Packing lines for potatoes, onions and citrus fill nets, bags and sacks that people still lift into crates by hand. The goods bruise, the nets snag and tear, and every bag lies differently. Packers need a soft-fingered bag gripper for a six-axis robot arm. It must close under a loose bag, carry it and let it go cleanly. One tool has to serve all their bag sizes, reset by hand with ordinary keys.

The tool works in food rooms, from cold store to hot wash, and comes off the robot for cleaning. It must then return to its taught place. The cell supplies one 10 mm air tube along the forearm, switched between -0.3 and 1.2 bar. There is no electric supply at the wrist.

The maker is a small builder of robot tools to order, about 50 of these a year. The shop can keep at most one dedicated mould for the product, and one fitter assembles each tool by hand.

| Need | Target or limit |
|---|---|
| Payload | 5 kg |
| Peak holding force | 138 N |
| Bags, length x width x height | 130 x 120 x 40 to 300 x 230 x 150 mm |
| Pace | 20 picks a minute |
| Envelope, open and at rest, without tubes | 440 x 370 x 200 mm |
| Mass with tubes | 3.5 kg at most |
| Temperature | -25 to +80 °C, washed down, food contact |
| Life of gripping parts | 10 million picks |
| Return after removal | within 1 mm at the outermost part |
| Robot faces | ISO 9409-1, pitch circles 31.5 mm (M5), 40 and 50 mm (M6) |
| Wrist motion | a quarter turn either way |

**Design reasoning**

**What a loose bag asks of a finger**

A net leaks air, so suction cups are out. Hinged steel hooks on air cylinders would lift 5 kg easily, but they catch in the mesh, bruise the fruit and put pivots into the wash water. A hollow silicone finger is its own hinge, actuator and spring. If its back is folded and its face thick, pressure lengthens the back and curls the finger toward the face. The -0.3 bar side of the supply bends it outward, which opens the hand over a wide bag.

The finger must reach down the side of a bag, but its length is also the lever that the bag uses against it. I settle on 103.5 mm below its holder, with the last fold 73.5 mm down. I rate the finger at 0.58 N m a bar. A rough sum gives somewhat less: 0.1 N/mm² on about 450 mm² of chamber, 11 mm from the face, is 0.5 N m.

That sets the number of fingers, with the load on the last fold:

- Four fingers carry 12.3 N each, or 0.90 N m. Too much.
- Eight carry 6.1 N, or 0.45 N m, and 0.68 N m in a lift at half a g. That uses up nearly all that a finger gives at 1.2 bar.
- Twelve carry 4.1 N, or 0.30 N m, and 0.45 N m in a lift at half a g. At 1.2 bar the rating is 0.70 N m.

So there are twelve, all alike, because I have one mould.

**An oval that fits both the small and the large bag**

The fingers stand round the bag: three on each long side and three fanned out at each end, at 0 and 33° to the long axis. A single holder is 58 mm wide. Three of them side by side would span at least 146 mm over the 30 mm fingers, more than the 130 mm bag. Three fingers in one common block can stand at 47 mm pitch and span 124 mm. The sides therefore get blocks and the ends get single holders, which also saves tubes.

One fixed setting can't serve all bags. With the fingers straight, the tips stand about 156 mm apart across and 210 mm lengthwise. I estimate that vacuum opens them to 222 and 276 mm, still short of 230 and 300 mm. Every module therefore slides 51.5 mm in a slot and is clamped by hand with an 8 mm spanner. An M5 bolt at 2 N m gives about 1.4 kN, so a holder's two bolts resist 2 x 1,400 x 0.2 = 560 N of slip, against the 14 N that a finger can push. The bolt clamps the sheet on the 10 mm flange of a brass insert, wider than the 6.5 mm slot, so this preload doesn't creep away in plastic.

**A frame that leaves 150 mm under it**

The height limit leaves 50 mm above the tallest bag for everything else. Flat arms would put adapter, sheets, holders and fingers in one stack and lose room for the bag. I step the arms down at 55°, then run them outward at 15°, which leans the fingers inward. The side forks drop 24 mm and the end arms 18.5 mm. The forks start one sheet higher, so with the modules set near their outer ends the tips still end within 2.5 mm of each other.

The frame is 4 mm stainless 304, laser-cut and bent: one fork plate across the bag, and under it two identical arm plates of three arms each. A single six-armed star would also work, but halves are easier to handle at the brake. The forks are loaded most. At 1.2 bar three fingers push outward with 3 x 14 = 42 N, about 85 mm below the inner end of the slots. That is 3.6 N m on 27 mm of sheet, or 50 MPa, against a yield near 205 MPa. With 3 mm it would be 89 MPa and the fork would bend 2.4 times as far, so I stay with 4 mm.

**Coming back to the taught place**

A turned aluminium adapter carries all three robot patterns on a 63 mm disc. The M5 heads on the 31.5 mm circle reach in to 11.5 mm from the axis, so the neck below is held to 21 mm diameter. Four M5 screws on a 13 mm circle hold the frame to it. If all 138 N hung on one end finger, 160 mm out, the neck would see 22 N m. Four screws at 4 kN each, pulling 10 mm from its edge, resist 160 N m.

Screws alone would not locate the frame. Their 0.5 mm of play on so small a circle allows 2.2° either way, or 7 mm at the end of an arm. Two 3 mm dowels, 15 mm apart and with 0.03 mm of play, bring this down to 0.11°, or 0.4 mm. One stands in a hole and the other in a short slot, so their spacing may stray.

**Holding a soft flange airtight**

Each finger ends in a 4 mm flange, squeezed to 3.2 mm between a ledge and a pilot. Hard faces meet at that point, so extra torque adds no squeeze. At a holder's nose, by my estimate, the one screw only just closes them. A first holder must be gauged there, new and after a spell at 80 °C; if a gap shows, the nose needs a second screw. A spigot backs the finger's mouth from inside. O-rings outside the flange only keep wash water out of the seams.

The caps and block plates are nylon PA12, laser-sintered and dipped in food-grade epoxy. Injection tools are out at these numbers, and a block cap has a closed air gallery that could only be milled by drilling from an end and plugging. Weight matters too: the two block plates weigh about 0.1 kg in nylon and 0.8 kg in steel. Nylon bows, however, so each block has ten M3 screws, two of them in the webs between the fingers. A single holder has only three, so its clamp ring is milled stainless, stiff and threaded directly.

**One air line to nine ports**

A 10 mm trunk feeds a distributor, four 8 mm feeders, one of them in two lengths, and nine 6 mm branches of polyurethane tube. Each holder has one port and the front block one. The rear block has two, which use up the outlets of its four-way branch. In a holder the fitting is sunk below the arm, and only the tube rises through the slot. That leaves a well 4.5 mm deep round the release collar, which would hold wash water, so a groove 13 mm wide and 4.7 mm deep runs across the cap's pad and drains it to both sides. The trunk has 450 mm free in a loop over the wrist; I estimate that a quarter turn needs 310 mm.

**Building and servicing it**

Inserts and fittings go into the caps, fingers into rings and plates, then the caps are screwed down and each module is leak-tested at 1.2 bar. The holders' fittings go in with food-grade silicone round their bodies, kept off the thread and wiped level with the groove, clear of the release collar.

Of the 38 clamp screws, only the six in the blocks' outer rows have a drain that runs downhill. After the leak test the fitter fills the wells of the other 32 with the same silicone and wipes it flush. This also closes the screw holes inside the O-rings, where a soft washer would cost clamping force that a holder's nose doesn't have. The adapter goes on the robot first. The bolted frame follows from below, then the modules under their slots, and the tubes last. To change an end finger, the fitter takes out two slide bolts, cuts the silicone from three screws and takes them out too. Their wells are filled again afterwards.

**Check against the brief**

The model that follows doesn't yet have the changes named below; each of them holds up its release.

- Payload 5 kg: to be tested. 0.30 N m is asked, or 0.45 in a lift at half a g, and 0.70 rated at 1.2 bar, less what curling uses, if the fingers share evenly.
- Holding force 138 N: missed by calculation. 11.5 N on the last fold asks 0.85 N m, and 1.2 bar gives 0.70. It holds only if the load lies within 60 mm of the root. The finger needs a larger chamber, to be worked out, for at least 0.85 / 1.2 = 0.71 N m a bar; it may balloon sooner. Curling uses part of that, so the closed hand must then be pulled with 138 N. Frame and slide bolts carry it when all twelve fingers share it: 34.5 N on a fork, at most 65 mm out from the slots' inner end, is 2.2 N m or 31 MPa, and a holder's two bolts clamp with 2.8 kN against 11.5 N.
- Small bag: within reach. With the middle holders 20 mm in and the other modules 10 mm, the straight tips stand about 171 x 136 mm apart, and curl under from there; the grip on a 40 mm height is to be tested. The slides can't all go fully in together, as blocks and corner holders would meet.
- Large bag: missed for a stiff one. I estimate an opening of 298 x 232 mm with the modules fully out, and there is about 150 mm below the frame bolts and only 100 mm beside the fingers' roots, with nothing left for the curl. A loose bag gives way; to be tested. Fingers 50 mm longer would reach its underside but make the tool 230 mm high. With the last fold 123.5 mm down, 11.5 N would also ask 1.42 N m, twice what 1.2 bar gives, so I ask the buyer whether stiff bags count.
- 20 picks a minute, and a clean release from the net: to be tested with the real valve and hose.
- Envelope: met with straight fingers, about 385 x 326 x 180 mm of 440 x 370 x 200 with the modules at their outer ends. Spread by vacuum, the fingers hang some 10 mm lower by my estimate; that height is to be measured.
- Mass: estimated at 2.85 to 3.15 kg, inside the limit of 3.5 kg; to be weighed.
- Temperature and washing: missed by the tubes, the rest to be tested. Nylon creeps at 80 °C, so a first block needs a warm leak test. So do the tubes, as polyurethane is commonly rated only to 60 °C. They must become FEP, with connectors for 80 °C; FEP kinks sooner, so the wrist loop and the tight bends on the tool must be laid wider, and its stiffness there is to be tried. The wells round fittings and screws are drained or filled; whether the silicone in them stays tight from cold store to hot wash is to be tested. Food contact isn't shown yet: the fingers' silicone and the epoxy need their suppliers' declarations.
- 10 million picks: to be tested. The fold roots stretch most.
- Return: met by calculation if the adapter stays on the robot. From one end of the dowels' play to the other, the outermost part moves 0.8 mm, against 1 mm. The holes' tolerance must hold the play to 0.03 mm, as 0.04 would miss.
- Robot faces: screws and pins met, all three. There is no centring spigot, so the tool is taught once the adapter is bolted on.
- Quarter turn: to be tried on the robot.

Two weaknesses remain, to be cured in the cell. A finger balloons at an estimated 1.7 bar, so the supply must never exceed 1.2. A relief valve must open above 1.2 bar and pass the regulator's full flow below the pressure at which the larger finger balloons, which is to be measured. And if the air fails, the bag falls. A non-return valve and tank ahead of the switching valve must hold the grip, and interlocked guards keep people clear if a tube fails.

design.py (build123d, millimetres) builds the pieces and their assembly, and ends with product, the parts list, where each made piece names the folder of its shop programs. Its other words: bodies: what moves as one, the first standing still; joins: how the copies of a body hold; joints: a tree, each at 0 in the pose drawn; holds_by: the pair that keeps a setting, or hand, or load; stops: copies that meet at the end of a range; cables: drawn only; order: each copy with the way it comes from, and how far; show: about six seconds of the product at work; stands: false if it is held, hung or bolted down; mounted: what a wall, door or bench holds; tube: a soft hose that may be pinched shut; flexes: a piece that bends as the hinge; hosted: borne by the machine named in part_of; part_of: the larger machine; limbs: a latch, tab or flap that bends as part of its piece; yearly: how many are made in a year; spec: the ratings, loads, sizes and flows of such a product; drives: what moves each axis; tools: tool points with their payload. Part 1 of 2:

FILE: design.py
"""Soft finger bag gripper: twelve silicone bellows fingers on eight sliding modules under a stainless frame."""
import functools
import math

from build123d import *


FACE_Z = 178.8  # the robot face over the tips of the side fingers

# Adapter; its face mates with ISO 9409-1-31.5-4-M5, -40-4-M6 and -50-4-M6
DISC_D, DISC_T = 63, 4
NECK_D, NECK_H = 21, 10
ADAPTER_EDGE = 0.4
# The adapter goes on the robot first, with the pin and screws of that face only; the two larger faces take low heads, DIN 7984 M6.
# The frame then goes onto the neck's dowels, and is screwed on from below.
# pitch circle, screw hole, angle of the first screw, pin, angle of the pin
ROBOT_FACES = [(31.5, 5.5, 45, 5, 0), (40, 6.6, 22.5, 6, 67.5), (50, 6.6, 0, 6, 45)]
PIN_L, PIN_PRESS = 8, 0.03
NECK_PCD = 13
DOWEL_D, DOWEL_L, DOWEL_PCD, DOWEL_DEEP, DOWEL_PLAY = 3, 8, 15, 4.5, 0.03  # two dowels centre and clock the frame on the neck
DOWEL_ANGLE, DOWEL_SLOT = 45, 0.5  # the second stands in a slot, so much longer than wide along their line: their distance may stray

# Frame
SHEET_T, BEND_R = 4, 5
FORK_EDGE = 0.3  # the fork plate's cut edges are brushed off so far
STEP_ANGLE, SLOPE = 55, 15  # each arm steps down, then runs on at the slope that leans the fingers inward
ARM_W, SLOT_W = 20, 6.5
ARM_STEP_AT, ARM_DROP = 74, 18.5  # upper corner of the step from the centre, and its height
FAN = 33  # corner arms off the long axis
ARM_L = 107
ARM_SLOT_FROM, ARM_SLOT_TO = 15, ARM_L - ARM_W / 2  # centres of the slot's ends
WAIST, WAIST_R, CROTCH_R, SEAM = 70, 40, 10, 0.4
CLOVER_R, CLOVER_BLEND = 7.5, 10  # the window between the arm plates
FORK_STEP_AT, FORK_DROP = 43, 24
FORK_W, PRONG_PITCH, FORK_L = 55, 70, 102
FORK_SLOT_FROM, FORK_SLOT_TO = 11, 93
FORK_WEB, FORK_CROTCH_R = 14, 15
FRAME_BOLTS = [(13, -27), (22, 0), (13, 27)]  # of one arm plate
SPARE_HOLES = [(22, -22), (22, 22)]
M5, M5_CLEAR, M3, M3_CLEAR, M3_BORE = 5, 5.5, 3, 3.4, 7.3

# Where the modules are set, along the slope from the knee
MIDDLE_SET, CORNER_SET, BLOCK_SET = 73, 70, 73
BOLT_PITCH, WASHER_T = 32, 1
BOLT_FLANGE_D, BOLT_FLANGE_T, BOLT_HEAD_H = 11.8, 1, 5.4  # DIN 6921 M5

# Modules: z = 0 is the sheet's underside and +x points outward. The finger's window is a D of five arcs and a line.
NOSE_X, NOSE_R = 4, 13.5
HEEL, HEEL_R, FLANK_R = 13.5, 4.5, 84
RIM = 11  # cap and ring stand this far round the window
PAD_H, CAP_T, SEAL_GAP, RING_T = 6, 7, 1.5, 8
PAD_X, PAD_L, PAD_R, PAD_BLEND, CAP_EDGE, RING_EDGE = -2, 44, 4, 3, 2.5, 2
LUG_PITCH, LUG_L, LUG_H, LUG_PLAY = 17, 3.5, 2, 0.2  # two lugs centre a holder in its slot, and keep the slot's edges off the tube
LIP_T, LIP_R = 3, 1  # the ledge that carries the finger's flange
FLANGE_W, FLANGE_T, FLANGE_SQUEEZE = 2.7, 4, 0.8
RECESS_W, PILOT_PLAY, LEAD_IN = 3, 0.3, 0.5
SPIGOT_L, SPIGOT_LEAD = 6, 1.6
CORD = 2  # of both O-rings, which only close the seams against dirt; the finger's flange seals the air
CAP_SCREWS = [(23.5, 0), (-21, 21), (-21, -21)]
CLAMP_SCREW_L, CLAMP_WASHER_D, CLAMP_WASHER_T = 8, 7, 0.5  # the washer is captive, and spreads the load on the plastic
CAP_GRIP, RING_THREAD, RING_DRILLED, M3_CORE = 4, 5.5, 6.3, 2.5  # cap under the washer, and the ring's blind holes: the screw enters 3.5
PORT_INSERT_D, PORT_INSERT_L, PORT_D, FITTING_SUNK = 6, 6, 4.5, 15.5  # a holder's fitting keeps its collar clear of the arm
DRAIN_W, DRAIN_DEEP = 13, 4.7  # groove across a holder's pad: wider than the well round the collar, and just below the fitting's top
M5_INSERT_D, M5_INSERT_L, M3_INSERT_D, M3_INSERT_L, INSERT_ROOM = 7, 9.5, 4, 5, 1.5
INSERT_FLANGE_D, INSERT_FLANGE_T = 10, 1  # wider than the slot and flush with the pad: the bolt clamps it to the sheet
CAP_Z = -PAD_H - CAP_T
RING_Z = CAP_Z - SEAL_GAP
FOOT_Z = RING_Z - RING_T
SEAT_Z = FOOT_Z + LIP_T
PILOT_Z = SEAT_Z + FLANGE_T - FLANGE_SQUEEZE

# Block of three fingers
FINGER_PITCH = 47
BLOCK_L, BLOCK_W, BLOCK_OUTER_R, BLOCK_INNER_R = 152, 65, 28, 16
BLOCK_PAD_W, BLOCK_PAD_L, BLOCK_PAD_END, BLOCK_PAD_SIDE, BLOCK_PAD_R = 48, 112, 92, 20, 6
BLOCK_SCREW_X, NOTCH_W, SEAM_EDGE = 28.5, 3.5, 0.4
BLOCK_CLEAR, BLOCK_BORE = 3.6, 7.6  # ISO 273 coarse, and as much room for the washer: two prints stray by 0.5 over this length
BLOCK_GRIP = CAP_T - M3 - CLAMP_WASHER_T  # the heads round the rim lie flush
END_SCREW_X, END_SCREW_Y = 6, 71  # keep the block's ends shut over the outer fingers
WEB_SCREW_X = 9  # one screw between each two fingers, beside the gallery, holds the plate's web up against their flanges
BOSS_D, BOSS_H = 14, 2.5
TWIN_PORTS = 34  # the rear block has two fittings
GALLERY_D, GALLERY_Z, CHAMBER_D, CHAMBER_Z = 5, -8, 10, -5
GROOVE_AT, GROOVE_W, GROOVE_DEEP = 5.6, 2.6, 1.5  # the seal's groove round the windows

# Finger: z = 0 is the ring's underside. Depths count from the roots of the face's grooves, which don't stretch.
FACE_X, RIDGE_H = -14, 2.5
FOLDS, FOLD_PITCH, FIRST_CREST = 6, 12, 13.5
FOLD_DEPTH, ROOT_DEPTH, FOLD_TAPER, VALLEY, FULLNESS = 32.5, 30.5, 0.9, 12.5, 2.5
CREST_R, VALLEY_R = 3.6, 1.4
FINGER_W, VALLEY_W, FACE_W = 30, 29, 27
WALL, FLANK_WALL, FACE_WALL = 2, 2.8, 2.2
COVE = 2  # the air chamber's flanks curve into its flat side over this width: no sharp edge starts a tear
CUFF_PLAY, CUFF_OUT = 0.15, 1
GROOVE_R, GROOVE_LEAN = 1.4, 35  # across the gripping face
PARTING_W, PARTING_H = 0.5, 0.2  # the mould's seam down the back
# on from the last crest, in even steps: depth of the back, height of the face, width, fullness
BLADE_STEP = 3
BLADE = [(27, 2.5, 30, 2.5), (24, 2.5, 30, 2.5), (18.5, 2.5, 30, 2.6), (13, 2.5, 30, 2.8), (10.3, 2.5, 30, 3),
         (8.4, 2.5, 29.5, 3.3), (6.6, 2.5, 29, 3.5), (4.7, 2.9, 28.5, 3.5), (2.6, 4.6, 27.5, 3.5), (0, 5.6, 25, 3.5)]
ROOM_END = [(24, 24.4), (19.5, 24.4), (13, 24), (9, 23), (7, 22)]  # depth and width
ROOM_R = (ROOM_END[-1][0] - FACE_WALL) / 2  # the chamber ends in a full round
LAST_CREST = FIRST_CREST + (FOLDS - 1) * FOLD_PITCH
VALLEYS = [FIRST_CREST + (k - 0.5) * FOLD_PITCH for k in range(FOLDS + 1)]

# How far the tip turns, plus inward. Empty: 0 when vented, 71 at 1 bar, and these at -0.3 and 1.2 bar
SPREAD, FULL_CURL = -39, 85
GRIP, SMALL_GRIP = (62, 44), (50, 25)  # where two bags stop the end and the side fingers; 1.2 bar holds a twelfth of 5 kg at 63
ROOT_SPREAD, ROOT_CURL = -24, 34  # the upper folds' share of the two ends
KNUCKLE, KNUCKLE_DEPTH = 4, 11  # the lower folds turn in this valley, so far behind the face

# Air and load
PRESSURE, PAYLOAD, HOLDING_FORCE, BAG_CENTRE = 1.2, 5, 138, 110
FINGER_MOMENT = 0.58  # N m a bar: a straight finger presses with 11.6 N on the middle of its face; curling uses part of it
TUBE, FEEDER, TRUNK = 6, 8, 10
FITTING_D, FITTING_H = 10, 11
FITTING_THREAD, FITTING_BORE, FITTING_PLAY = 4, 3, 0.6
COLLAR_D, COLLAR_H, COLLAR_GAP, COLLAR_SLEEVE, TUBE_PLAY = 12, 3, 0.8, 4, 0.2
BARREL_WALL, SOCKET_L, BRANCH_L, TUBE_WALL, TRUNK_WALL = 3, 13, 33, 1.25, 1.5
FERRULE_L, FERRULE_WALL, EYE_D, EYE_BOSS, EYE_Z = 1.5, 2.6, 3.2, 7, 9.5  # the rim of each port, and a Y's fixing eye
TUBE_GRIP = 0.08  # a port's claw ring and seal bite the tube

UP, DOWN = (Align.CENTER, Align.CENTER, Align.MIN), (Align.CENTER, Align.CENTER, Align.MAX)


def sin(degrees):
    return math.sin(math.radians(degrees))


def cos(degrees):
    return math.cos(math.radians(degrees))


def tan(degrees):
    return math.tan(math.radians(degrees))


def polar(r, angle):
    return r * cos(angle), r * sin(angle)


def square_of(pcd, first):
    return [polar(pcd / 2, first + 90 * k) for k in range(4)]


NECK_SCREWS = square_of(NECK_PCD, 0)
DOWELS = square_of(DOWEL_PCD, DOWEL_ANGLE)[::2]
FLANGE_SCREWS = square_of(ROBOT_FACES[0][0], ROBOT_FACES[0][2])
FINGER_ROW = [(0, k * FINGER_PITCH) for k in (-1, 0, 1)]
HOLDER_BOLTS = [(PAD_X + k * BOLT_PITCH / 2, 0) for k in (-1, 1)]
BLOCK_BOLTS = [(j * BOLT_PITCH / 2, k * PRONG_PITCH / 2) for j in (-1, 1) for k in (-1, 1)]
RIM_SCREWS = [(k * BLOCK_SCREW_X, y) for k in (-1, 1) for _, y in FINGER_ROW]
BLOCK_SCREWS = RIM_SCREWS + [(x, k * y) for x, y in ((END_SCREW_X, END_SCREW_Y), (WEB_SCREW_X, FINGER_PITCH / 2)) for k in (-1, 1)]
HOLDER_PORT, FRONT_PORTS, REAR_PORTS = (PAD_X, 0), [(0, 0)], [(0, k * TWIN_PORTS / 2) for k in (-1, 1)]
ARMS = [-FAN, 0, FAN]


# ---------------------------------------------------------------- adapter

def make_adapter():
    """Disc and neck; z = 0 is the robot face."""
    with BuildPart() as adapter:
        Cylinder(DISC_D / 2, DISC_T, align=DOWN)
        Cylinder(NECK_D / 2, DISC_T + NECK_H, align=DOWN)
        rims = adapter.edges().filter_by(GeomType.CIRCLE)
        chamfer(rims.group_by(SortBy.RADIUS)[-1] + rims.group_by(Axis.Z)[0], ADAPTER_EDGE)
        for pcd, hole, first, pin, pin_angle in ROBOT_FACES:
            with Locations(*square_of(pcd, first)):
                Hole(hole / 2, DISC_T)
            with Locations(polar(pcd / 2, pin_angle)):
                Hole((pin - PIN_PRESS) / 2, DISC_T)
        with Locations(*NECK_SCREWS):
            Hole(M5 / 2)
        with Locations(*[(x, y, -DISC_T - NECK_H) for x, y in DOWELS]):
            Cylinder((DOWEL_D - PIN_PRESS) / 2, DOWEL_DEEP, align=UP, mode=Mode.SUBTRACT)
    return adapter.part


# ---------------------------------------------------------------- frame

UPPER_SETBACK = (BEND_R + SHEET_T) * tan(STEP_ANGLE / 2)
KNEE_SETBACK = BEND_R * tan((STEP_ANGLE - SLOPE) / 2)


def slant_length(drop):
    return drop / sin(STEP_ANGLE) - UPPER_SETBACK - KNEE_SETBACK


def slant_plane(step_at):
    """On the upper face of a step, at the end of the upper bend."""
    return Plane(Pos(step_at, 0, 0) * Rot(0, STEP_ANGLE, 0) * Pos(UPPER_SETBACK, 0, 0))


def knee(step_at, drop):
    """On the upper face of an arm, at the corner where the step meets the slope."""
    return Pos(step_at + drop / tan(STEP_ANGLE), 0, -drop) * Rot(0, SLOPE, 0)


def strip_section(width, edge):
    with BuildSketch(Plane.YZ) as section:
        Rectangle(width, SHEET_T, align=(Align.CENTER, Align.MAX))
        if edge:
            chamfer(section.vertices(), edge)
    return section.sketch


def stepped(step_at, drop, upper_w, lower_w, sloping, edge=0):
    """What hangs off the flat centre along +x: upper bend, slant, knee bend, and the outline that slopes. Its cut edges are broken by edge."""
    length, slant = slant_length(drop), slant_plane(step_at)
    upper, lower = strip_section(upper_w, edge), slant.location * Pos(length, 0, 0) * strip_section(lower_w, edge)
    with BuildPart() as slope:
        extrude(sloping, SHEET_T, dir=(0, 0, -1))
        if edge:
            rims = slope.edges().filter_by(Plane.XY)
            chamfer(rims - rims.group_by(Axis.X)[0], edge)
    with BuildPart() as step:
        start = step_at - UPPER_SETBACK
        revolve(Pos(start, 0, 0) * upper, Axis((start, 0, -SHEET_T - BEND_R), (0, 1, 0)), STEP_ANGLE)
        loft([slant.location * upper, lower], ruled=True)
        revolve(lower, Axis(slant.from_local_coords((length, 0, BEND_R)), (0, -1, 0)), STEP_ANGLE - SLOPE)
        add(knee(step_at, drop) * slope.part)
    return step.part


def arm_outline():
    with BuildSketch() as arm:
        with Locations((KNEE_SETBACK, 0)):
            Rectangle(ARM_SLOT_TO - KNEE_SETBACK, ARM_W, align=(Align.MIN, Align.CENTER))
        with Locations((ARM_SLOT_TO, 0)):
            Circle(ARM_W / 2)
        SlotCenterPoint(((ARM_SLOT_FROM + ARM_SLOT_TO) / 2, 0), (ARM_SLOT_FROM, 0), SLOT_W, mode=Mode.SUBTRACT)
    return arm.sketch


def fork_outline():
    with BuildSketch() as fork:
        with Locations((KNEE_SETBACK, 0)):
            Rectangle(FORK_L - ARM_W / 2 - KNEE_SETBACK, PRONG_PITCH + ARM_W, align=(Align.MIN, Align.CENTER))
        with Locations((FORK_WEB, 0)):
            RectangleRounded(2 * FORK_L, PRONG_PITCH - ARM_W, FORK_CROTCH_R, align=(Align.MIN, Align.CENTER), mode=Mode.SUBTRACT)
        for y in (-PRONG_PITCH / 2, PRONG_PITCH / 2):
            with Locations((FORK_L - ARM_W / 2, y)):
                Circle(ARM_W / 2)
            SlotCenterPoint(((FORK_SLOT_FROM + FORK_SLOT_TO) / 2, y), (FORK_SLOT_FROM, y), SLOT_W, mode=Mode.SUBTRACT)
    return fork.sketch


def arm_plate_centre():
    """The flat of one arm plate, up to its three bends."""
    reach, half = ARM_STEP_AT - UPPER_SETBACK, ARM_W / 2
    shoulder = ((WAIST / 2 * cos(FAN) - half) / sin(FAN), WAIST / 2)
    crotch = (half / tan(FAN / 2), half)
    inner, outer = (Vector(reach, side * half).rotate(Axis.Z, FAN) for side in (-1, 1))
    upper = [(reach, half), crotch, (inner.X, inner.Y), (outer.X, outer.Y), shoulder, (SEAM / 2, WAIST / 2)]
    with BuildSketch() as centre:
        Polygon(*[(x, -y) for x, y in reversed(upper)], *upper, align=None)
        for (x, y), radius in ((crotch, CROTCH_R), (shoulder, WAIST_R)):
            fillet([v for v in centre.vertices() if math.dist((v.X, abs(v.Y)), (x, y)) < 0.01], radius)
        add(clover_window(), mode=Mode.SUBTRACT)
        with Locations(*FRAME_BOLTS, *SPARE_HOLES):
            Circle(M5_CLEAR / 2, mode=Mode.SUBTRACT)
    return centre.sketch


def clover_window():
    """Clears the neck screws' heads and the key's way to the flange screws."""
    lobe = FLANGE_SCREWS[0][0]
    blend = lobe + math.sqrt((CLOVER_R + CLOVER_BLEND) ** 2 - lobe ** 2)
    with BuildSketch() as clover:
        Polygon(*[p for a in range(0, 360, 90) for p in (polar(blend, a), polar(lobe * math.sqrt(2), a + 45))], align=None)
        with Locations(*FLANGE_SCREWS):
            Circle(CLOVER_R)
        with PolarLocations(blend, 4):
            Circle(CLOVER_BLEND, mode=Mode.SUBTRACT)
    return clover.sketch


def fork_plate_centre():
    with BuildSketch() as centre:
        Rectangle(FORK_W, 2 * (FORK_STEP_AT - UPPER_SETBACK))
        with Locations(*NECK_SCREWS, *FLANGE_SCREWS, *[(k * x, y) for k in (-1, 1) for x, y in FRAME_BOLTS + SPARE_HOLES]):
            Circle(M5_CLEAR / 2, mode=Mode.SUBTRACT)
    return centre.sketch


def make_arm_plate():
    """Half of the star: three slotted arms. z = 0 is its upper face."""
    arm = stepped(ARM_STEP_AT, ARM_DROP, ARM_W, ARM_W, arm_outline())
    with BuildPart() as plate:
        extrude(arm_plate_centre(), SHEET_T, dir=(0, 0, -1))
        for angle in ARMS:
            add(arm, rotation=(0, 0, angle))
    return plate.part


def make_fork_plate():
    """Bridge with a slotted fork on each side. z = 0 is its upper face."""
    fork = stepped(FORK_STEP_AT, FORK_DROP, FORK_W, PRONG_PITCH + ARM_W, fork_outline(), FORK_EDGE)
    with BuildPart() as plate:
        extrude(fork_plate_centre(), SHEET_T, dir=(0, 0, -1))
        chamfer(plate.edges().filter_by(Axis.Y), FORK_EDGE)
        for angle in (90, 270):
            add(fork, rotation=(0, 0, angle))
        with Locations(DOWELS[0]):
            Hole((DOWEL_D + DOWEL_PLAY) / 2, SHEET_T)
        with BuildSketch(), Locations(DOWELS[1]):
            SlotCenterToCenter(DOWEL_SLOT, DOWEL_D + DOWEL_PLAY, rotation=DOWEL_ANGLE)
        extrude(amount=-SHEET_T, mode=Mode.SUBTRACT)
    return plate.part


# ---------------------------------------------------------------- modules

def d_path(grow):
    """The window's outline, grown all round: (x, y, radius of the arc that ends there), anticlockwise from the nose."""
    nose, heel = Vector(NOSE_X, 0), Vector(-HEEL, HEEL)
    a, b, span = FLANK_R - NOSE_R, FLANK_R - HEEL_R, (heel - nose).length
    centre = nose + (heel - nose).normalized().rotate(Axis.Z, math.degrees(math.acos((a * a + span * span - b * b) / (2 * a * span)))) * a
    p, q = (centre + (c - centre).normalized() * (FLANK_R + grow) for c in (nose, heel))
    back, nose_r, flank_r, heel_r = -HEEL - HEEL_R - grow, NOSE_R + grow, FLANK_R + grow, HEEL_R + grow
    return [(p.X, p.Y, nose_r), (q.X, q.Y, flank_r), (back, HEEL, heel_r), (back, -HEEL, 0),
            (q.X, -q.Y, heel_r), (p.X, -p.Y, flank_r)]


def outline(path, z):
    with BuildSketch(Plane.XY.offset(z)) as shape:
        with BuildLine():
            for start, end in zip(path[-1:] + path, path):
                RadiusArc(start[:2], end[:2], -end[2]) if end[2] else Line(start[:2], end[:2])
        make_face()
    return shape.sketch


def d_shape(grow, z=0):
    return outline(d_path(grow), z)


def block_shape(width, length, inner_r, outer_r, z=0):
    with BuildSketch(Plane.XY.offset(z)) as shape:
        Rectangle(width, length)
        fillet(shape.vertices().group_by(Axis.X)[0], inner_r)
        fillet(shape.vertices().group_by(Axis.X)[-1], outer_r)
    return shape.sketch


def groove_line(grow=0, z=0):
    """Round all three windows, with half a D at each end."""
    nose_r = NOSE_R + GROOVE_AT + grow
    ends = [(x, y + math.copysign(FINGER_PITCH, y), r) for x, y, r in d_path(GROOVE_AT + grow)]
    return outline([(NOSE_X + nose_r, -FINGER_PITCH, nose_r), (NOSE_X + nose_r, FINGER_PITCH, 0), *ends], z)


def edges_at(shape, z):
    return shape.edges().filter_by(lambda e: abs(e.bounding_box().min.Z - z) < 1e-3 and e.bounding_box().size.Z < 1e-3)


@functools.cache
def finger_plug():
    """Under a cap, for each finger: the pilot that squeezes its flange, and the spigot that backs its cuff."""
    with BuildPart() as plug:
        extrude(d_shape(RECESS_W - PILOT_PLAY, CAP_Z), CAP_Z - PILOT_Z, dir=(0, 0, -1))
        chamfer(edges_at(plug, PILOT_Z), LEAD_IN)
        loft([finger_section(PILOT_Z - down, FACE_WALL + lead, ROOT_DEPTH - WALL - lead, FACE_W - 2 * (FLANK_WALL + lead), FINGER_W - 2 * (FLANK_WALL + lead), cove=COVE)
              for down, lead in ((0, 0), (SPIGOT_L - SPIGOT_LEAD, 0), (SPIGOT_L, SPIGOT_LEAD / 2))], ruled=True)
    return plug.part


def finger_socket(top):
    """What a ring or plate leaves free for one finger: recess and window, with no sharp edge on the silicone."""
    with BuildPart() as wall:
        extrude(d_shape(RIM, FOOT_Z), top - FOOT_Z, dir=(0, 0, 1))
        extrude(d_shape(0, FOOT_Z), LIP_T, dir=(0, 0, 1), mode=Mode.SUBTRACT)
        extrude(d_shape(RECESS_W, SEAT_Z), top - SEAT_Z, dir=(0, 0, 1), mode=Mode.SUBTRACT)
        floor, seat, rim = wall.faces().filter_by(Plane.XY).sort_by(Axis.Z)
        chamfer(seat.inner_wires()[0].edges() + rim.inner_wires()[0].edges(), LEAD_IN)
        fillet(wall.faces().sort_by(Axis.Z)[0].inner_wires()[0].edges(), LIP_R)
    with BuildPart() as socket:
        extrude(d_shape(RECESS_W + 1, FOOT_Z), top - FOOT_Z, dir=(0, 0, 1))
        add(wall.part, mode=Mode.SUBTRACT)
    return socket.part


def make_clamp_ring():
    with BuildPart() as ring:
        extrude(d_shape(RIM, FOOT_Z), RING_T, dir=(0, 0, 1))
        fillet(edges_at(ring, FOOT_Z), RING_EDGE)
        add(finger_socket(RING_Z), mode=Mode.SUBTRACT)
        with Locations(*[(x, y, RING_Z) for x, y in CAP_SCREWS]):
            Hole(M3 / 2, RING_THREAD)
            Hole(M3_CORE / 2, RING_DRILLED)
    return ring.part


def make_holder_cap():
    """Closes one finger, and hangs it under an arm. The fitting lies sunk below the arm's slot."""
    with BuildPart() as cap:
        extrude(d_shape(RIM, CAP_Z), CAP_T, dir=(0, 0, 1))
        with BuildSketch(), Locations(HOLDER_PORT):
            RectangleRounded(PAD_L, ARM_W, PAD_R)
        extrude(amount=-PAD_H)
        deck = cap.faces().filter_by(Plane.XY).sort_by(Axis.Z)[1]
        fillet(deck.outer_wire().edges(), CAP_EDGE)
        deck = cap.faces().filter_by(Plane.XY).sort_by(Axis.Z)[1]
        fillet(deck.inner_wires()[0].edges(), PAD_BLEND)
        extrude(d_shape(RIM - CORD, CAP_Z), SEAL_GAP, dir=(0, 0, -1))  # land: carries the O-ring and stops on the ring
        add(finger_plug())
        with BuildSketch(), Locations(HOLDER_PORT), GridLocations(LUG_PITCH, 0, 2, 1):
            Rectangle(LUG_L, SLOT_W - 2 * LUG_PLAY)
        extrude(amount=LUG_H)
        chamfer(edges_at(cap, LUG_H), LEAD_IN)
        with Locations(*HOLDER_BOLTS):
            CounterBoreHole(M5_INSERT_D / 2, INSERT_FLANGE_D / 2, INSERT_FLANGE_T, M5_INSERT_L + INSERT_ROOM)
        with Locations(*CAP_SCREWS):
            CounterBoreHole(M3_CLEAR / 2, M3_BORE / 2, -RING_Z - CAP_GRIP)
        with Locations(HOLDER_PORT):
            CounterBoreHole((FITTING_D + FITTING_PLAY) / 2, (COLLAR_D + FITTING_PLAY) / 2, FITTING_SUNK - FITTING_H, FITTING_SUNK)
            CounterBoreHole(PORT_D / 2, PORT_INSERT_D / 2, FITTING_SUNK + PORT_INSERT_L)
        with Locations((*HOLDER_PORT, -DRAIN_DEEP)):
            Box(DRAIN_W, ARM_W + 2 * PAD_BLEND, PAD_H, align=UP, mode=Mode.SUBTRACT)  # drains the well to both sides
    return cap.part


def block_cap(ports):
    """Closes three fingers; a gallery leads the air from the ports to a chamber over each."""
    with BuildPart() as cap:
        extrude(block_shape(BLOCK_W, BLOCK_L, BLOCK_INNER_R, BLOCK_OUTER_R, CAP_Z), CAP_T, dir=(0, 0, 1))
        fillet(edges_at(cap, -PAD_H), CAP_EDGE)
        chamfer(edges_at(cap, CAP_Z), SEAM_EDGE)
        with BuildSketch() as pad:
            side = [(BLOCK_PAD_W / 2, BLOCK_PAD_END / 2), (BLOCK_PAD_SIDE / 2, BLOCK_PAD_L / 2)]
            end = side + [(-x, y) for x, y in reversed(side)]
            Polygon(*end, *[(-x, -y) for x, y in end], align=None)
            fillet(pad.vertices(), BLOCK_PAD_R)
        extrude(amount=-PAD_H)
        fillet(cap.faces().filter_by(Plane.XY).sort_by(Axis.Z)[1].inner_wires()[0].edges(), PAD_BLEND / 2)
        with Locations(*ports):
            Cylinder(BOSS_D / 2, BOSS_H, align=UP)
        with Locations(*FINGER_ROW):
            add(finger_plug())
        with Locations(*[(x, y, CHAMBER_Z) for x, y in FINGER_ROW]):
            Cylinder(CHAMBER_D / 2, -FOOT_Z, align=DOWN, mode=Mode.SUBTRACT)
        with Locations((0, 0, GALLERY_Z)):
            Cylinder(GALLERY_D / 2, 2 * FINGER_PITCH, rotation=(90, 0, 0), mode=Mode.SUBTRACT)
        with Locations(*[(x, y, BOSS_H) for x, y in ports]):
            CounterBoreHole(PORT_D / 2, PORT_INSERT_D / 2, PORT_INSERT_L, BOSS_H - GALLERY_Z)
        with Locations(*BLOCK_BOLTS):
            CounterBoreHole(M5_INSERT_D / 2, INSERT_FLANGE_D / 2, INSERT_FLANGE_T, M5_INSERT_L + INSERT_ROOM)
        with Locations(*BLOCK_SCREWS):
            CounterBoreHole(BLOCK_CLEAR / 2, BLOCK_BORE / 2, -CAP_Z - BLOCK_GRIP)
        with Locations(*[(math.copysign(BLOCK_W / 2, x), y, CAP_Z + BLOCK_GRIP) for x, y in RIM_SCREWS]):
            Box(BLOCK_BORE, NOTCH_W, CAP_T, align=UP, mode=Mode.SUBTRACT)  # drains the counterbore; the inner row's runs uphill, so those are filled with silicone
    return cap.part


def make_front_block_cap():
    return block_cap(FRONT_PORTS)


def make_rear_block_cap():
    return block_cap(REAR_PORTS)


def make_block_plate():
    """Carries three fingers by their flanges."""
    with BuildPart() as plate:
        extrude(block_shape(BLOCK_W, BLOCK_L, BLOCK_INNER_R, BLOCK_OUTER_R, FOOT_Z), CAP_Z - FOOT_Z, dir=(0, 0, 1))
        fillet(edges_at(plate, FOOT_Z), CAP_EDGE)
        chamfer(edges_at(plate, CAP_Z), SEAM_EDGE)
        with Locations(*FINGER_ROW):
            add(finger_socket(CAP_Z), mode=Mode.SUBTRACT)
        extrude(groove_line(GROOVE_W / 2, CAP_Z) - groove_line(-GROOVE_W / 2, CAP_Z), GROOVE_DEEP, dir=(0, 0, -1), mode=Mode.SUBTRACT)
        with Locations(*[(x, y, CAP_Z) for x, y in BLOCK_SCREWS]):
            Hole(M3_INSERT_D / 2, M3_INSERT_L + INSERT_ROOM)
    return plate.part


def o_ring(line):
    with BuildPart() as ring:
        for run in line.face().outer_wire().edges():
            with BuildSketch(Plane(run @ 0, x_dir=(0, 0, 1), z_dir=run % 0)):
                Circle(CORD / 2)
            sweep(path=run)
    return ring.part


def make_holder_seal():
    return o_ring(d_shape(RIM - CORD / 2, CAP_Z - SEAL_GAP / 2))


def make_block_seal():
    return o_ring(groove_line(0, CAP_Z - GROOVE_DEEP / 2))


# ---------------------------------------------------------------- fingers

def finger_section(z, face, depth, face_w, width, fullness=FULLNESS, cove=0):
    """A D across the finger: flat at face, widest a fifth of the way up, and round at depth. With a cove its flanks are tangent to the flat."""
    belly = face + (depth - face) / 5
    side = [(face, face_w / 2 - cove)] + [(belly + (depth - belly) * sin(a) ** (2 / fullness), width / 2 * cos(a) ** (2 / fullness)) for a in (0, 18, 42, 68)]
    points = [Vector(p) for p in side + [(depth, 0)] + [(x, -y) for x, y in reversed(side)]]
    tangents = [Vector(0, cove * (0.7 + (belly - face) / 4))] * 2 if cove else None  # the same cove in crests and valleys, so that the core draws
    back = Edge.make_spline(points, tangents, parameters=[-cove / 5, 0.8, 2, 3.2, 4.3, 5.2, 6.1, 7.2, 8.4, 9.6, 10.4 + cove / 5], scale=not cove)
    return Pos(FACE_X, 0, z) * Face(Wire([back, Edge.make_line(points[-1], points[0])]))


def fold_arcs(wall):
    """The back's crests and valleys in turn, so far under the skin, from the root's half fold to the last crest: rows of z, depth, width."""
    half, rise = FOLD_PITCH / 2, VALLEY - CREST_R - VALLEY_R
    turn = 90 - math.degrees(math.atan2(half, rise) - math.asin((CREST_R + VALLEY_R) / math.hypot(half, rise)))
    arcs = []
    for k in range(2 * FOLDS + 1):
        z, crest = -FIRST_CREST - (k - 2) * half, FOLD_DEPTH - FOLD_TAPER * (k - 2) / 2 if k else ROOT_DEPTH
        centre, r, width = (crest - VALLEY + VALLEY_R, -VALLEY_R - wall, VALLEY_W) if k % 2 else (crest - CREST_R, CREST_R - wall, FINGER_W)
        arcs.append([(z - abs(r) * sin(turn * n / 3), centre + r * cos(turn * n / 3), width) for n in range(-3, 4)])
    return [arcs[0][3:], *arcs[1:-1], arcs[-1][:4]]


def bellows(face, wall, flank, top, end, cove=0):
    """Round crests and valleys with straight sides between them, closed by the sections of end."""
    rows = [[(top, ROOT_DEPTH - wall, FINGER_W)], *fold_arcs(wall)]
    arcs = [[finger_section(z, face, depth, FACE_W - 2 * flank, width - 2 * flank, cove=cove) for z, depth, width in arc] for arc in rows]
    with BuildPart() as body:
        for before, arc in zip(arcs, arcs[1:]):
            loft([before[-1], arc[0]])
            loft(arc)
        loft([arcs[-1][-1], *end])
    return body.part


def parting_seam():
    """The fine ridge that the mould's halves leave down the folds, in the middle plane."""
    with BuildSketch(Plane.XZ) as seam:
        with BuildLine():
            lines = [[[(FACE_X + depth, z) for z, depth, _ in arc] for arc in fold_arcs(wall)] for wall in (-PARTING_H, WALL / 2)]
            for arcs in lines:
                for arc in arcs:
                    ThreePointArc(arc[0], arc[2], arc[-1])
                for before, arc in zip(arcs, arcs[1:]):
                    Line(before[-1], arc[0])
            for end in (0, -1):
                Line(*[arcs[end][end] for arcs in lines])
        make_face()
    return seam.sketch


@functools.cache
def finger_skin():
    """The finger's outside, as one solid."""
    blade = [finger_section(-LAST_CREST - k * BLADE_STEP, -face, depth, min(FACE_W, width - 3), width, fullness)
             for k, (depth, face, width, fullness) in enumerate(BLADE, 1)]
    root, mouth = polar(GROOVE_R, 90 - GROOVE_LEAN), (-RIDGE_H, (GROOVE_R + RIDGE_H * sin(GROOVE_LEAN)) / cos(GROOVE_LEAN))
    with BuildPart() as skin:
        add(bellows(-RIDGE_H, 0, 0, 0, blade))
        with BuildSketch(Plane.XZ), Locations(*[(FACE_X - GROOVE_R, -s) for s in VALLEYS]):
            Circle(GROOVE_R)
            Polygon(root, mouth, (mouth[0], -mouth[1]), (root[0], -root[1]), align=None)
        extrude(amount=FINGER_W, both=True, mode=Mode.SUBTRACT)
        extrude(parting_seam(), PARTING_W / 2, both=True)
        extrude(d_shape(-CUFF_PLAY, -CUFF_OUT), CUFF_OUT + LIP_T, dir=(0, 0, 1))
        extrude(d_shape(FLANGE_W, LIP_T), FLANGE_T, dir=(0, 0, 1))
    return skin.part


def room_section(z, face, depth, width):
    return finger_section(z, face, depth, min(FACE_W - 2 * FLANK_WALL, width - 3), width, cove=COVE)


@functools.cache
def finger_room():
    """The air chamber: it follows the folds, ends round in the blade, and runs straight out through the flange."""
    taper = [(-LAST_CREST - k * BLADE_STEP, FACE_WALL, depth, width) for k, (depth, width) in enumerate(ROOM_END, 1)]
    z, face, depth, width = taper[-1]
    steps = [(ROOM_R * sin(a), ROOM_R * (1 - cos(a))) for a in (0, 30, 55, 80)]
    tip = [(z - down, face + inset, depth - inset, width - 4 * inset) for down, inset in steps]
    with BuildPart() as room:
        add(bellows(FACE_WALL, WALL, FLANK_WALL, LIP_T + 2 * FLANGE_T, [room_section(*row) for row in taper], COVE))
        loft([room_section(*row) for row in tip])
    return room.part


def make_finger():
    """Silicone of 60 Shore A. Pressure lengthens its folded back, and so curls it toward its face."""
    with BuildPart() as finger:
        add(finger_skin())
        add(finger_room(), mode=Mode.SUBTRACT)
    return finger.part


# ---------------------------------------------------------------- bought parts

def shank(d, length):
    with BuildPart() as part:
        Cylinder(d / 2, length, align=DOWN)
        chamfer(part.edges().sort_by(Axis.Z)[0], 0.12 * d)
    return part.part


def hexagon(across, height):
    with BuildPart() as part:
        with BuildSketch():
            RegularPolygon(across / 2, 6, major_radius=False)
        extrude(amount=height)
        with BuildSketch(Plane.XZ):
            Polygon((0, 0), (across / 2, 0), (across * 0.58, 0.4), (across * 0.58, height - 0.4), (across / 2, height), (0, height), align=None)
        revolve(axis=Axis.Z, mode=Mode.INTERSECT)
    return part.part


def hex_bolt(length):  # ISO 4017 M5
    with BuildPart() as bolt:
        add(hexagon(8, 3.5))
        add(shank(M5, length))
    return bolt.part


def cap_screw(d, length, head, key):  # ISO 4762
    with BuildPart() as screw:
        Cylinder(head / 2, d, align=UP)
        chamfer(screw.edges().sort_by(Axis.Z)[-1], d / 12)
        add(shank(d, length))
        with BuildSketch(Plane.XY.offset(d)):
            RegularPolygon(key / 2, 6, major_radius=False)
        extrude(amount=-0.55 * d, mode=Mode.SUBTRACT)
    return screw.part


def sleeve(outside, bore, length, align):
    with BuildPart() as part:
        Cylinder(outside / 2, length, align=align)
        Hole(bore / 2)
    return part.part


def make_slide_bolt():  # DIN 6921 M5 x 12
    with BuildPart() as bolt:
        add(hexagon(8, BOLT_HEAD_H))
        Cylinder(BOLT_FLANGE_D / 2, BOLT_FLANGE_T, align=UP)
        with Locations((0, 0, BOLT_FLANGE_T)):
            Cone(BOLT_FLANGE_D / 2, 3.8, 0.9, align=UP)
        add(shank(M5, 12))
    return bolt.part


def make_frame_bolt():
    return hex_bolt(16)


def make_flange_screw():
    return cap_screw(M5, 10, 8.5, 4)


def make_neck_screw():
    return cap_screw(M5, 14, 8.5, 4)


def make_clamp_screw():  # ISO 10644, M3 x 8; z = 0 is its washer's underside
    with BuildPart() as screw:
        Cylinder(CLAMP_WASHER_D / 2, CLAMP_WASHER_T, align=UP)
        with Locations((0, 0, CLAMP_WASHER_T)):
            add(cap_screw(M3, CLAMP_SCREW_L, 5.5, 2.5))
    return screw.part


def make_washer():  # ISO 7089 M5
    return sleeve(10, 5.3, WASHER_T, UP)


def make_lock_nut():  # ISO 7040 M5
    with BuildPart() as nut:
        add(hexagon(8, 4.7))
        Cylinder(3.75, 6.2, align=UP)
        chamfer(nut.edges().sort_by(Axis.Z)[-1], 0.5)
        Hole(M5 / 2)
    return nut.part


def make_slide_insert():
    with BuildPart() as insert:
        Cylinder(M5_INSERT_D / 2, M5_INSERT_L, align=DOWN)
        Cylinder(INSERT_FLANGE_D / 2, INSERT_FLANGE_T, align=DOWN)
        Hole(M5 / 2)
    return insert.part


def make_port_insert():
    return sleeve(PORT_INSERT_D, M5, PORT_INSERT_L, DOWN)


def make_clamp_insert():
    return sleeve(M3_INSERT_D, M3, M3_INSERT_L, DOWN)


def dowel(d, length):  # ISO 2338
    with BuildPart() as pin:
        Cylinder(d / 2, length, align=UP)
        chamfer(pin.edges().filter_by(GeomType.CIRCLE), d / 10)
    return pin.part


def make_locating_pin():
    return dowel(ROBOT_FACES[0][3], PIN_L)


def make_neck_dowel():
    return dowel(DOWEL_D, DOWEL_L)


def tube_socket(tube, depth):
    """The bore of a push-in port whose mouth is at z = 0, with room for the collar's sleeve."""
    with BuildPart() as socket:
        Cylinder((tube - TUBE_GRIP) / 2, depth, align=DOWN)
        Cylinder(tube / 2 + 1, COLLAR_SLEEVE + COLLAR_GAP, align=DOWN)
    return socket.part


def collar(tube):
    """The release collar in such a port."""
    with BuildPart() as ring:
        with Locations((0, 0, COLLAR_H)):
            Cylinder(tube / 2 + 1, COLLAR_H + COLLAR_SLEEVE, align=DOWN)
            Cylinder((COLLAR_D - TUBE + tube) / 2, COLLAR_H - COLLAR_GAP, align=DOWN)
        chamfer(ring.edges().sort_by(Axis.Z)[-1], 0.4)
        Hole((tube + TUBE_PLAY) / 2)
    return ring.part


def make_fitting():
    """Round push-in fitting, turned in by the hexagon in its bore; z = 0 is its seat."""
    with BuildPart() as body:
        Cylinder(FITTING_D / 2, FITTING_H, align=UP)
        chamfer(body.edges().sort_by(Axis.Z)[-1], 0.3)
        add(shank(M5, FITTING_THREAD))
        with BuildSketch():
            RegularPolygon(FITTING_BORE / 2, 6, major_radius=False)
        extrude(amount=FITTING_H, both=True, mode=Mode.SUBTRACT)
        with Locations((0, 0, FITTING_H)):
            add(tube_socket(TUBE, FITTING_H - 1), mode=Mode.SUBTRACT)
    return body.part


def make_fitting_collar():
    with BuildPart() as ring:
        with Locations((0, 0, FITTING_H)):
            add(collar(TUBE))
    return ring.part


def outlets(count, tube):
    """Where a connector's outlets stand, side by side."""
    half = tube / 2 + BARREL_WALL
    return {1: [(0, 0)], 2: [(-half, 0), (half, 0)], 4: [(x, y) for x in (-half, half) for y in (-half, half)]}[count]


def branch(inlet, count, outlet):
    """Push-in connector: the outlets open downward at z = 0, the inlet upward."""
    places, middle = outlets(count, outlet), BRANCH_L / 2
    with BuildPart() as barrel:
        with Locations((0, 0, FERRULE_L)):
            Cylinder(outlet / 2 + BARREL_WALL + 0.3, middle + 4 - FERRULE_L, align=UP)
            fillet(barrel.edges().sort_by(Axis.Z)[-1], 3.5)
        Cylinder(outlet / 2 + FERRULE_WALL, FERRULE_L, align=UP)
    with BuildPart() as body:
        with Locations((0, 0, BRANCH_L - FERRULE_L)):
            Cylinder(inlet / 2 + BARREL_WALL + 0.5, middle + 3 - FERRULE_L, align=DOWN)
            fillet(body.edges().sort_by(Axis.Z)[0], 1.5)
            Cylinder(inlet / 2 + FERRULE_WALL, FERRULE_L, align=UP)
        with Locations(*places):
            add(barrel.part)
        if count == 2:
            with Locations(Pos(0, 0, EYE_Z) * Rot(90, 0, 0)):
                Cylinder(EYE_BOSS / 2, outlet + 2 * BARREL_WALL)
                Hole(EYE_D / 2)
        with Locations((0, 0, BRANCH_L)):
            add(tube_socket(inlet, SOCKET_L), mode=Mode.SUBTRACT)
            Cylinder(inlet / 2 - 1, middle + 1, align=DOWN, mode=Mode.SUBTRACT)
        with Locations(*[Pos(p) * Rot(180, 0, 0) for p in places]):
            add(tube_socket(outlet, SOCKET_L), mode=Mode.SUBTRACT)
            Cylinder(outlet / 2 - 1.2, middle + 2, align=DOWN, mode=Mode.SUBTRACT)
        for place in places[count // 2:] if count > 1 else []:
            with Locations(Plane((0, 0, middle), z_dir=place)):
                Cylinder(1.6, 2 * math.hypot(*place), mode=Mode.SUBTRACT)
    return body.part


def branch_collars(inlet, count, outlet):
    with BuildPart() as rings:
        with Locations((0, 0, BRANCH_L)):
            add(collar(inlet))
        with Locations(*[Pos(p) * Rot(180, 0, 0) for p in outlets(count, outlet)]):
            add(collar(outlet))
    return rings.part


# inlet, number of outlets, outlet
REDUCER, UNION, Y_BRANCH, FOUR_WAY, DISTRIBUTOR = (FEEDER, 1, TUBE), (FEEDER, 1, FEEDER), (FEEDER, 2, TUBE), (FEEDER, 4, TUBE), (TRUNK, 4, FEEDER)


def make_reducer():
    return branch(*REDUCER)


def make_reducer_collars():
    return branch_collars(*REDUCER)


def make_union():
    return branch(*UNION)


def make_union_collars():
    return branch_collars(*UNION)


def make_y_branch():
    return branch(*Y_BRANCH)


def make_y_branch_collars():
    return branch_collars(*Y_BRANCH)


def make_four_way_branch():
    return branch(*FOUR_WAY)


def make_four_way_collars():
    return branch_collars(*FOUR_WAY)


def make_distributor():
    return branch(*DISTRIBUTOR)


def make_distributor_collars():
    return branch_collars(*DISTRIBUTOR)


# ---------------------------------------------------------------- places

FACE = Pos(0, 0, FACE_Z)
FORK_TOP = FACE * Pos(0, 0, -DISC_T - NECK_H)
ARM_TOP = FORK_TOP * Pos(0, 0, -SHEET_T)
FRAME_UNDER = ARM_TOP * Pos(0, 0, -SHEET_T)
ARM_PLATES = [Rot(0, 0, 0), Rot(0, 0, 180)]
# name, direction of the arm, where the holder is set
HOLDER_SETS = [("front right", -FAN, CORNER_SET), ("right", 0, MIDDLE_SET), ("rear right", FAN, CORNER_SET),
               ("rear left", 180 - FAN, CORNER_SET), ("left", 180, MIDDLE_SET), ("front left", 180 + FAN, CORNER_SET)]
HOLDERS = [ARM_TOP * Rot(0, 0, angle) * knee(ARM_STEP_AT, ARM_DROP) * Pos(along, 0, -SHEET_T) for _, angle, along in HOLDER_SETS]
BLOCKS = [FORK_TOP * Rot(0, 0, angle) * knee(FORK_STEP_AT, FORK_DROP) * Pos(BLOCK_SET, 0, -SHEET_T) for angle in (270, 90)]


def spread(modules, points, z):
    return [module * Pos(x, y, z) for module in modules for x, y in points]


FINGER_ROOTS = spread(HOLDERS, [(0, 0)], FOOT_Z) + spread(BLOCKS, FINGER_ROW, FOOT_Z)
SLIDE_BOLTS = spread(HOLDERS, HOLDER_BOLTS, 0) + spread(BLOCKS, BLOCK_BOLTS, 0)
CLAMP_SCREWS = spread(HOLDERS, CAP_SCREWS, RING_Z + CAP_GRIP) + spread(BLOCKS, BLOCK_SCREWS, CAP_Z + BLOCK_GRIP)
FITTINGS = spread(HOLDERS, [HOLDER_PORT], -FITTING_SUNK) + spread(BLOCKS[:1], FRONT_PORTS, BOSS_H) + spread(BLOCKS[1:], REAR_PORTS, BOSS_H)
BOLT_HOLES = spread(ARM_PLATES, FRAME_BOLTS, 0)


def hanging(at, toward, across):
    """A connector in the tubes, seen from the robot face: its outlets at one point, its inlet toward another."""
    way = (Vector(toward) - Vector(at)).normalized()
    return Plane(at, x_dir=Vector(across) - way * way.dot(Vector(across)), z_dir=way).location


REDUCER_AT = hanging((43, -60, 68), (65, -45, 91), (1, 0, 0))
RIGHT_Y_AT = hanging((174, -13, 93), (186, -3, 126), (0.4, 1, 0))
LEFT_Y_AT = hanging((-79, 13, 36), (-55, 27, 42), (-0.4, 1, 0))
FOUR_WAY_AT = hanging((34, 93, 31), (47, 69, 47), (1, 0.4, 0))
UNION_AT = hanging((-1, 116, 54), (24, 94, 57), (0, 0, 1))
DISTRIBUTOR_AT = hanging((162, 44, 222), (174, 51, 250), (1, 0.4, 0))  # hangs free in the tubes, above the wrist
# The trunk's service loop lies over the wrist, and only its far end is tied to the forearm. Its 450 free let the distributor
# follow the tool: a quarter turn of the flange asks 310 of them at most, a half turn 380
TRUNK_LOOP, TRUNK_TIED = [(134, 28, 332), (48, 21, 297), (72, 83, 224), (170, 112, 240)], 30


def inlet(place):
    """The tube's stop in a connector's inlet; z is the way that the air comes from."""
    return place * Pos(0, 0, BRANCH_L - SOCKET_L)


def outlet(place, kind, index):
    return place * Pos(*outlets(*kind[1:])[index], SOCKET_L)


def feeder(start, loop, end):
    """An 8 mm tube from a connector's inlet, through the points of its loop, up to the outlet that feeds it."""
    straight = SOCKET_L + 2 * COLLAR_H
    a, b, c, d = (place.position for place in (start, start * Pos(0, 0, straight), end * Pos(0, 0, -straight), end))
    with BuildPart() as tube:
        with BuildLine() as path:
            Line(a, b)
            Spline(b, *loop, c, tangents=(b - a, d - c))
            Line(c, d)
        with BuildSketch(Plane(start)):
            Circle(FEEDER / 2)
            Circle(FEEDER / 2 - TUBE_WALL, mode=Mode.SUBTRACT)
        sweep(path=path.wire())
    return tube.part


def make_front_feeder():
    return feeder(inlet(REDUCER_AT), [(108, -18, 154)], outlet(DISTRIBUTOR_AT, DISTRIBUTOR, 0))


def make_right_feeder():
    return feeder(inlet(RIGHT_Y_AT), [(178, 18, 175)], outlet(DISTRIBUTOR_AT, DISTRIBUTOR, 2))


def make_rear_feeder():
    return feeder(inlet(FOUR_WAY_AT), [(83, 46, 91), (126, 42, 143)], outlet(DISTRIBUTOR_AT, DISTRIBUTOR, 1))


def make_left_feeder():
    return feeder(inlet(UNION_AT), [(88, 66, 80), (124, 62, 128)], outlet(DISTRIBUTOR_AT, DISTRIBUTOR, 3))


def make_left_link():
    return feeder(inlet(LEFT_Y_AT), [(-37, 68, 52), (-55, 86, 56), (-63, 104, 56)], outlet(UNION_AT, UNION, 0))

def make_trunk():
    """The supply tube, from the distributor through its service loop to the end that is tied along the robot's forearm."""
    start = inlet(DISTRIBUTOR_AT)
    with BuildPart() as tube:
        with BuildLine() as path:
            run = Line(start.position, (start * Pos(0, 0, SOCKET_L + 2 * COLLAR_H)).position)
            for corner in TRUNK_LOOP:
                run = TangentArc(run @ 1, corner, tangent=run % 1)
            Line(run @ 1, run @ 1 + (run % 1) * TRUNK_TIED)
        with BuildSketch(Plane(start)):
            Circle(TRUNK / 2)
            Circle(TRUNK / 2 - TRUNK_WALL, mode=Mode.SUBTRACT)
        sweep(path=path.wire())
    return tube.part


if __name__ == "__main__":
    adapter, locating_pin, fork_plate, arm_plate = make_adapter(), make_locating_pin(), make_fork_plate(), make_arm_plate()
    holder_cap, clamp_ring, holder_seal, finger = make_holder_cap(), make_clamp_ring(), make_holder_seal(), make_finger()
    block_plate, block_seal, neck_dowel = make_block_plate(), make_block_seal(), make_neck_dowel()
    flange_screw, neck_screw, frame_bolt, lock_nut, washer = make_flange_screw(), make_neck_screw(), make_frame_bolt(), make_lock_nut(), make_washer()
    slide_bolt, slide_insert, clamp_screw, clamp_insert = make_slide_bolt(), make_slide_insert(), make_clamp_screw(), make_clamp_insert()
    fitting, fitting_collar, y_branch, y_branch_collars = make_fitting(), make_fitting_collar(), make_y_branch(), make_y_branch_collars()
    port_insert, over = make_port_insert(), Rot(180, 0, 0)
    assembly = Compound(children=[
        FACE * adapter,  # Adapter-1
        FACE * Pos(*polar(ROBOT_FACES[0][0] / 2, ROBOT_FACES[0][4]), -DISC_T) * locating_pin,  # Locating pin-1
        *[place * over * flange_screw for place in spread([FACE], FLANGE_SCREWS, -DISC_T)],  # Flange screw
        *[place * neck_dowel for place in spread([FORK_TOP], DOWELS, DOWEL_DEEP - DOWEL_L)],  # Neck dowel
        FORK_TOP * fork_plate,  # Fork plate-1
        *[ARM_TOP * place * arm_plate for place in ARM_PLATES],  # Arm plate
        *[place * over * neck_screw for place in spread([ARM_TOP], NECK_SCREWS, 0)],  # Neck screw
        *[FORK_TOP * place * Pos(0, 0, WASHER_T) * frame_bolt for place in BOLT_HOLES],  # Frame bolt
        *[FORK_TOP * place * washer for place in BOLT_HOLES],  # Frame washer
        *[FRAME_UNDER * place * over * lock_nut for place in BOLT_HOLES],  # Lock nut
        *[place * holder_cap for place in HOLDERS],  # Holder cap
        *[place * holder_seal for place in HOLDERS],  # Holder seal
        *[place * clamp_ring for place in HOLDERS],  # Clamp ring
        BLOCKS[0] * make_front_block_cap(),  # Front block cap-1
        BLOCKS[1] * make_rear_block_cap(),  # Rear block cap-1
        *[place * block_seal for place in BLOCKS],  # Block seal
        *[place * block_plate for place in BLOCKS],  # Block plate
        *[place * finger for place in FINGER_ROOTS],  # Finger
        *[place * clamp_insert for place in spread(BLOCKS, BLOCK_SCREWS, CAP_Z)],  # Clamp insert
        *[place * clamp_screw for place in CLAMP_SCREWS],  # Clamp screw
        *[place * slide_insert for place in SLIDE_BOLTS],  # Slide insert
        *[place * Pos(0, 0, SHEET_T) * slide_bolt for place in SLIDE_BOLTS],  # Slide bolt
        *[place * port_insert for place in FITTINGS],  # Port insert
        *[place * fitting for place in FITTINGS],  # Fitting
        *[place * fitting_collar for place in FITTINGS],  # Fitting collar
        FACE * REDUCER_AT * make_reducer(),  # Reducer-1
        FACE * REDUCER_AT * make_reducer_collars(),  # Reducer collars-1
        FACE * UNION_AT * make_union(),  # Union-1
        FACE * UNION_AT * make_union_collars(),  # Union collars-1
        *[FACE * place * y_branch for place in (RIGHT_Y_AT, LEFT_Y_AT)],  # Y branch
        *[FACE * place * y_branch_collars for place in (RIGHT_Y_AT, LEFT_Y_AT)],  # Y branch collars
        FACE * FOUR_WAY_AT * make_four_way_branch(),  # Four-way branch-1
        FACE * FOUR_WAY_AT * make_four_way_collars(),  # Four-way collars-1
        FACE * DISTRIBUTOR_AT * make_distributor(),  # Distributor-1
        FACE * DISTRIBUTOR_AT * make_distributor_collars(),  # Distributor collars-1
        FACE * make_trunk(),  # Trunk-1
        FACE * make_front_feeder(),  # Front feeder-1
        FACE * make_right_feeder(),  # Right feeder-1
        FACE * make_rear_feeder(),  # Rear feeder-1
        FACE * make_left_feeder(),  # Left feeder-1
        FACE * make_left_link(),  # Left link-1
    ])


# ---------------------------------------------------------------- product

def point(place, *local):
    return [round(v, 3) for v in (place * Pos(*local)).position] if local else point(place, 0, 0, 0)


def way(place, *local):
    return [round(v, 5) for v in (place * Pos(*local)).position - place.position]


def copies(name, count, group=0, before=0):
    """The copies of a piece that belong to the group'th set of count, after so many others."""
    return [f"{name}-{before + group * count + k + 1}" for k in range(count)]


def module(index):
    """The copies of one module, by their part in it: six holders, then the front and the rear block."""
    block = index - len(HOLDERS)
    if block < 0:
        parts = dict(name=f"{HOLDER_SETS[index][0]} holder", place=HOLDERS[index], cap=copies("Holder cap", 1, index), seal=copies("Holder seal", 1, index),
                     ring=copies("Clamp ring", 1, index), fingers=copies("Finger", 1, index), screws=copies("Clamp screw", 3, index), nuts=[],
                     sheet=f"Arm plate-{index // 3 + 1}")
        bolts, ports = (2, index), [index + 1]
    else:
        parts = dict(name=("front block", "rear block")[block], place=BLOCKS[block], cap=[("Front block cap-1", "Rear block cap-1")[block]],
                     seal=copies("Block seal", 1, block), ring=copies("Block plate", 1, block), fingers=copies("Finger", len(FINGER_ROW), block, len(HOLDERS)),
                     screws=copies("Clamp screw", len(BLOCK_SCREWS), block, len(HOLDERS) * len(CAP_SCREWS)),
                     nuts=copies("Clamp insert", len(BLOCK_SCREWS), block), sheet="Fork plate-1")
        bolts, ports = (4, 3 + block), ([7], [8, 9])[block]
    return parts | dict(inserts=copies("Slide insert", *bolts) + [f"Port insert-{k}" for k in ports],
                        bolts=copies("Slide bolt", *bolts),
                        fittings=[f"Fitting-{k}" for k in ports], collars=[f"Fitting collar-{k}" for k in ports])


MODULES = [module(k) for k in range(len(HOLDERS) + len(BLOCKS))]
SLOTS = [(ARM_SLOT_FROM, ARM_SLOT_TO, along + PAD_X) for _, _, along in HOLDER_SETS] + [(FORK_SLOT_FROM, FORK_SLOT_TO, BLOCK_SET)] * 2
TRAVELS = [(inner - along + (BOLT_PITCH - SLOT_W + M5) / 2, outer - along - (BOLT_PITCH - SLOT_W + M5) / 2) for inner, outer, along in SLOTS]
FINGERS = [dict(name=m["name"].replace("holder", "finger") if len(m["fingers"]) == 1 else f"{m['name']} finger {k + 1}", copy=copy, module=m, port=port,
                place=FINGER_ROOTS[port + k + 2 * (m is MODULES[-1])])
           for port, m in enumerate(MODULES) for k, copy in enumerate(m["fingers"])]
# each connector with its collars and its place, the tube that feeds it, and where that tube comes from
CONNECTORS = [("Reducer-1", "Reducer collars-1", REDUCER_AT, "Front feeder-1", "Distributor-1"),
              ("Y branch-1", "Y branch collars-1", RIGHT_Y_AT, "Right feeder-1", "Distributor-1"),
              ("Four-way branch-1", "Four-way collars-1", FOUR_WAY_AT, "Rear feeder-1", "Distributor-1"),
              ("Union-1", "Union collars-1", UNION_AT, "Left feeder-1", "Distributor-1"),
              ("Y branch-2", "Y branch collars-2", LEFT_Y_AT, "Left link-1", "Union-1")]


def lower_folds(f):
    """The finger from its knuckle on."""
    z = -VALLEYS[KNUCKLE]
    return {"name": f"{f['name']} curl", "of": f["copy"], "box": [[-FINGER_W, -FINGER_W, -2 * LAST_CREST], [FINGER_W, FINGER_W, z]],
            "at": point(f["place"], FACE_X + KNUCKLE_DEPTH, 0, z), "axis": way(f["place"], 0, 1, 0), "range": [shares(turn)["curl"] for turn in (SPREAD, FULL_CURL)]}


def shares(turn):
    """A tip's turn, shared out between the upper and the lower folds."""
    root = round(turn * (ROOT_SPREAD / SPREAD if turn < 0 else ROOT_CURL / FULL_CURL))
    return {"bend": root, "curl": turn - root}


def fingers_at(ends, sides):
    """All twelve move at once, on one valve. Closed without a bag, the soft tips of corner and side fingers lie against each other."""
    return {f"{f['name']} {part}": angle for k, f in enumerate(FINGERS) for part, angle in shares(ends if k < len(HOLDERS) else sides).items()}


def modules_at(middle, corner, block):
    return {f"{m['name']} slide": travel for m, travel in zip(MODULES, [corner, middle, corner] * 2 + [block] * 2)}


def branch_tube(port, loop, end):
    """A clear 6 mm tube from a module's fitting, through the points of its loop, to a connector's outlet."""
    stops = [point(FITTINGS[port], 0, 0, FITTING_H), point(FITTINGS[port], 0, 0, FITTING_H + 1.5 * TUBE), *[point(FACE, *p) for p in loop],
             point(FACE * end, 0, 0, -SOCKET_L - TUBE), point(FACE * end, 0, 0, -SOCKET_L)]
    ways = [way(FITTINGS[port], 0, 0, 1)] * 2 + [list((Vector(b) - Vector(a)).normalized()) for a, b in zip(stops[1:], stops[3:-1])] + [way(end, 0, 0, 1)] * 2
    bodies = [MODULES[min(port, len(MODULES) - 1)]["name"]] * 2 + ["frame"] * (len(loop) + 2)
    return {"d": TUBE, "finish": "clear", "through": [list(stop) for stop in zip(bodies, stops, ways)]}


def put(names, place, side, travel):
    """A step that brings copies from above (1) or below (-1) a place."""
    return {"put": names, "from": way(place, 0, 0, side), "travel": travel}
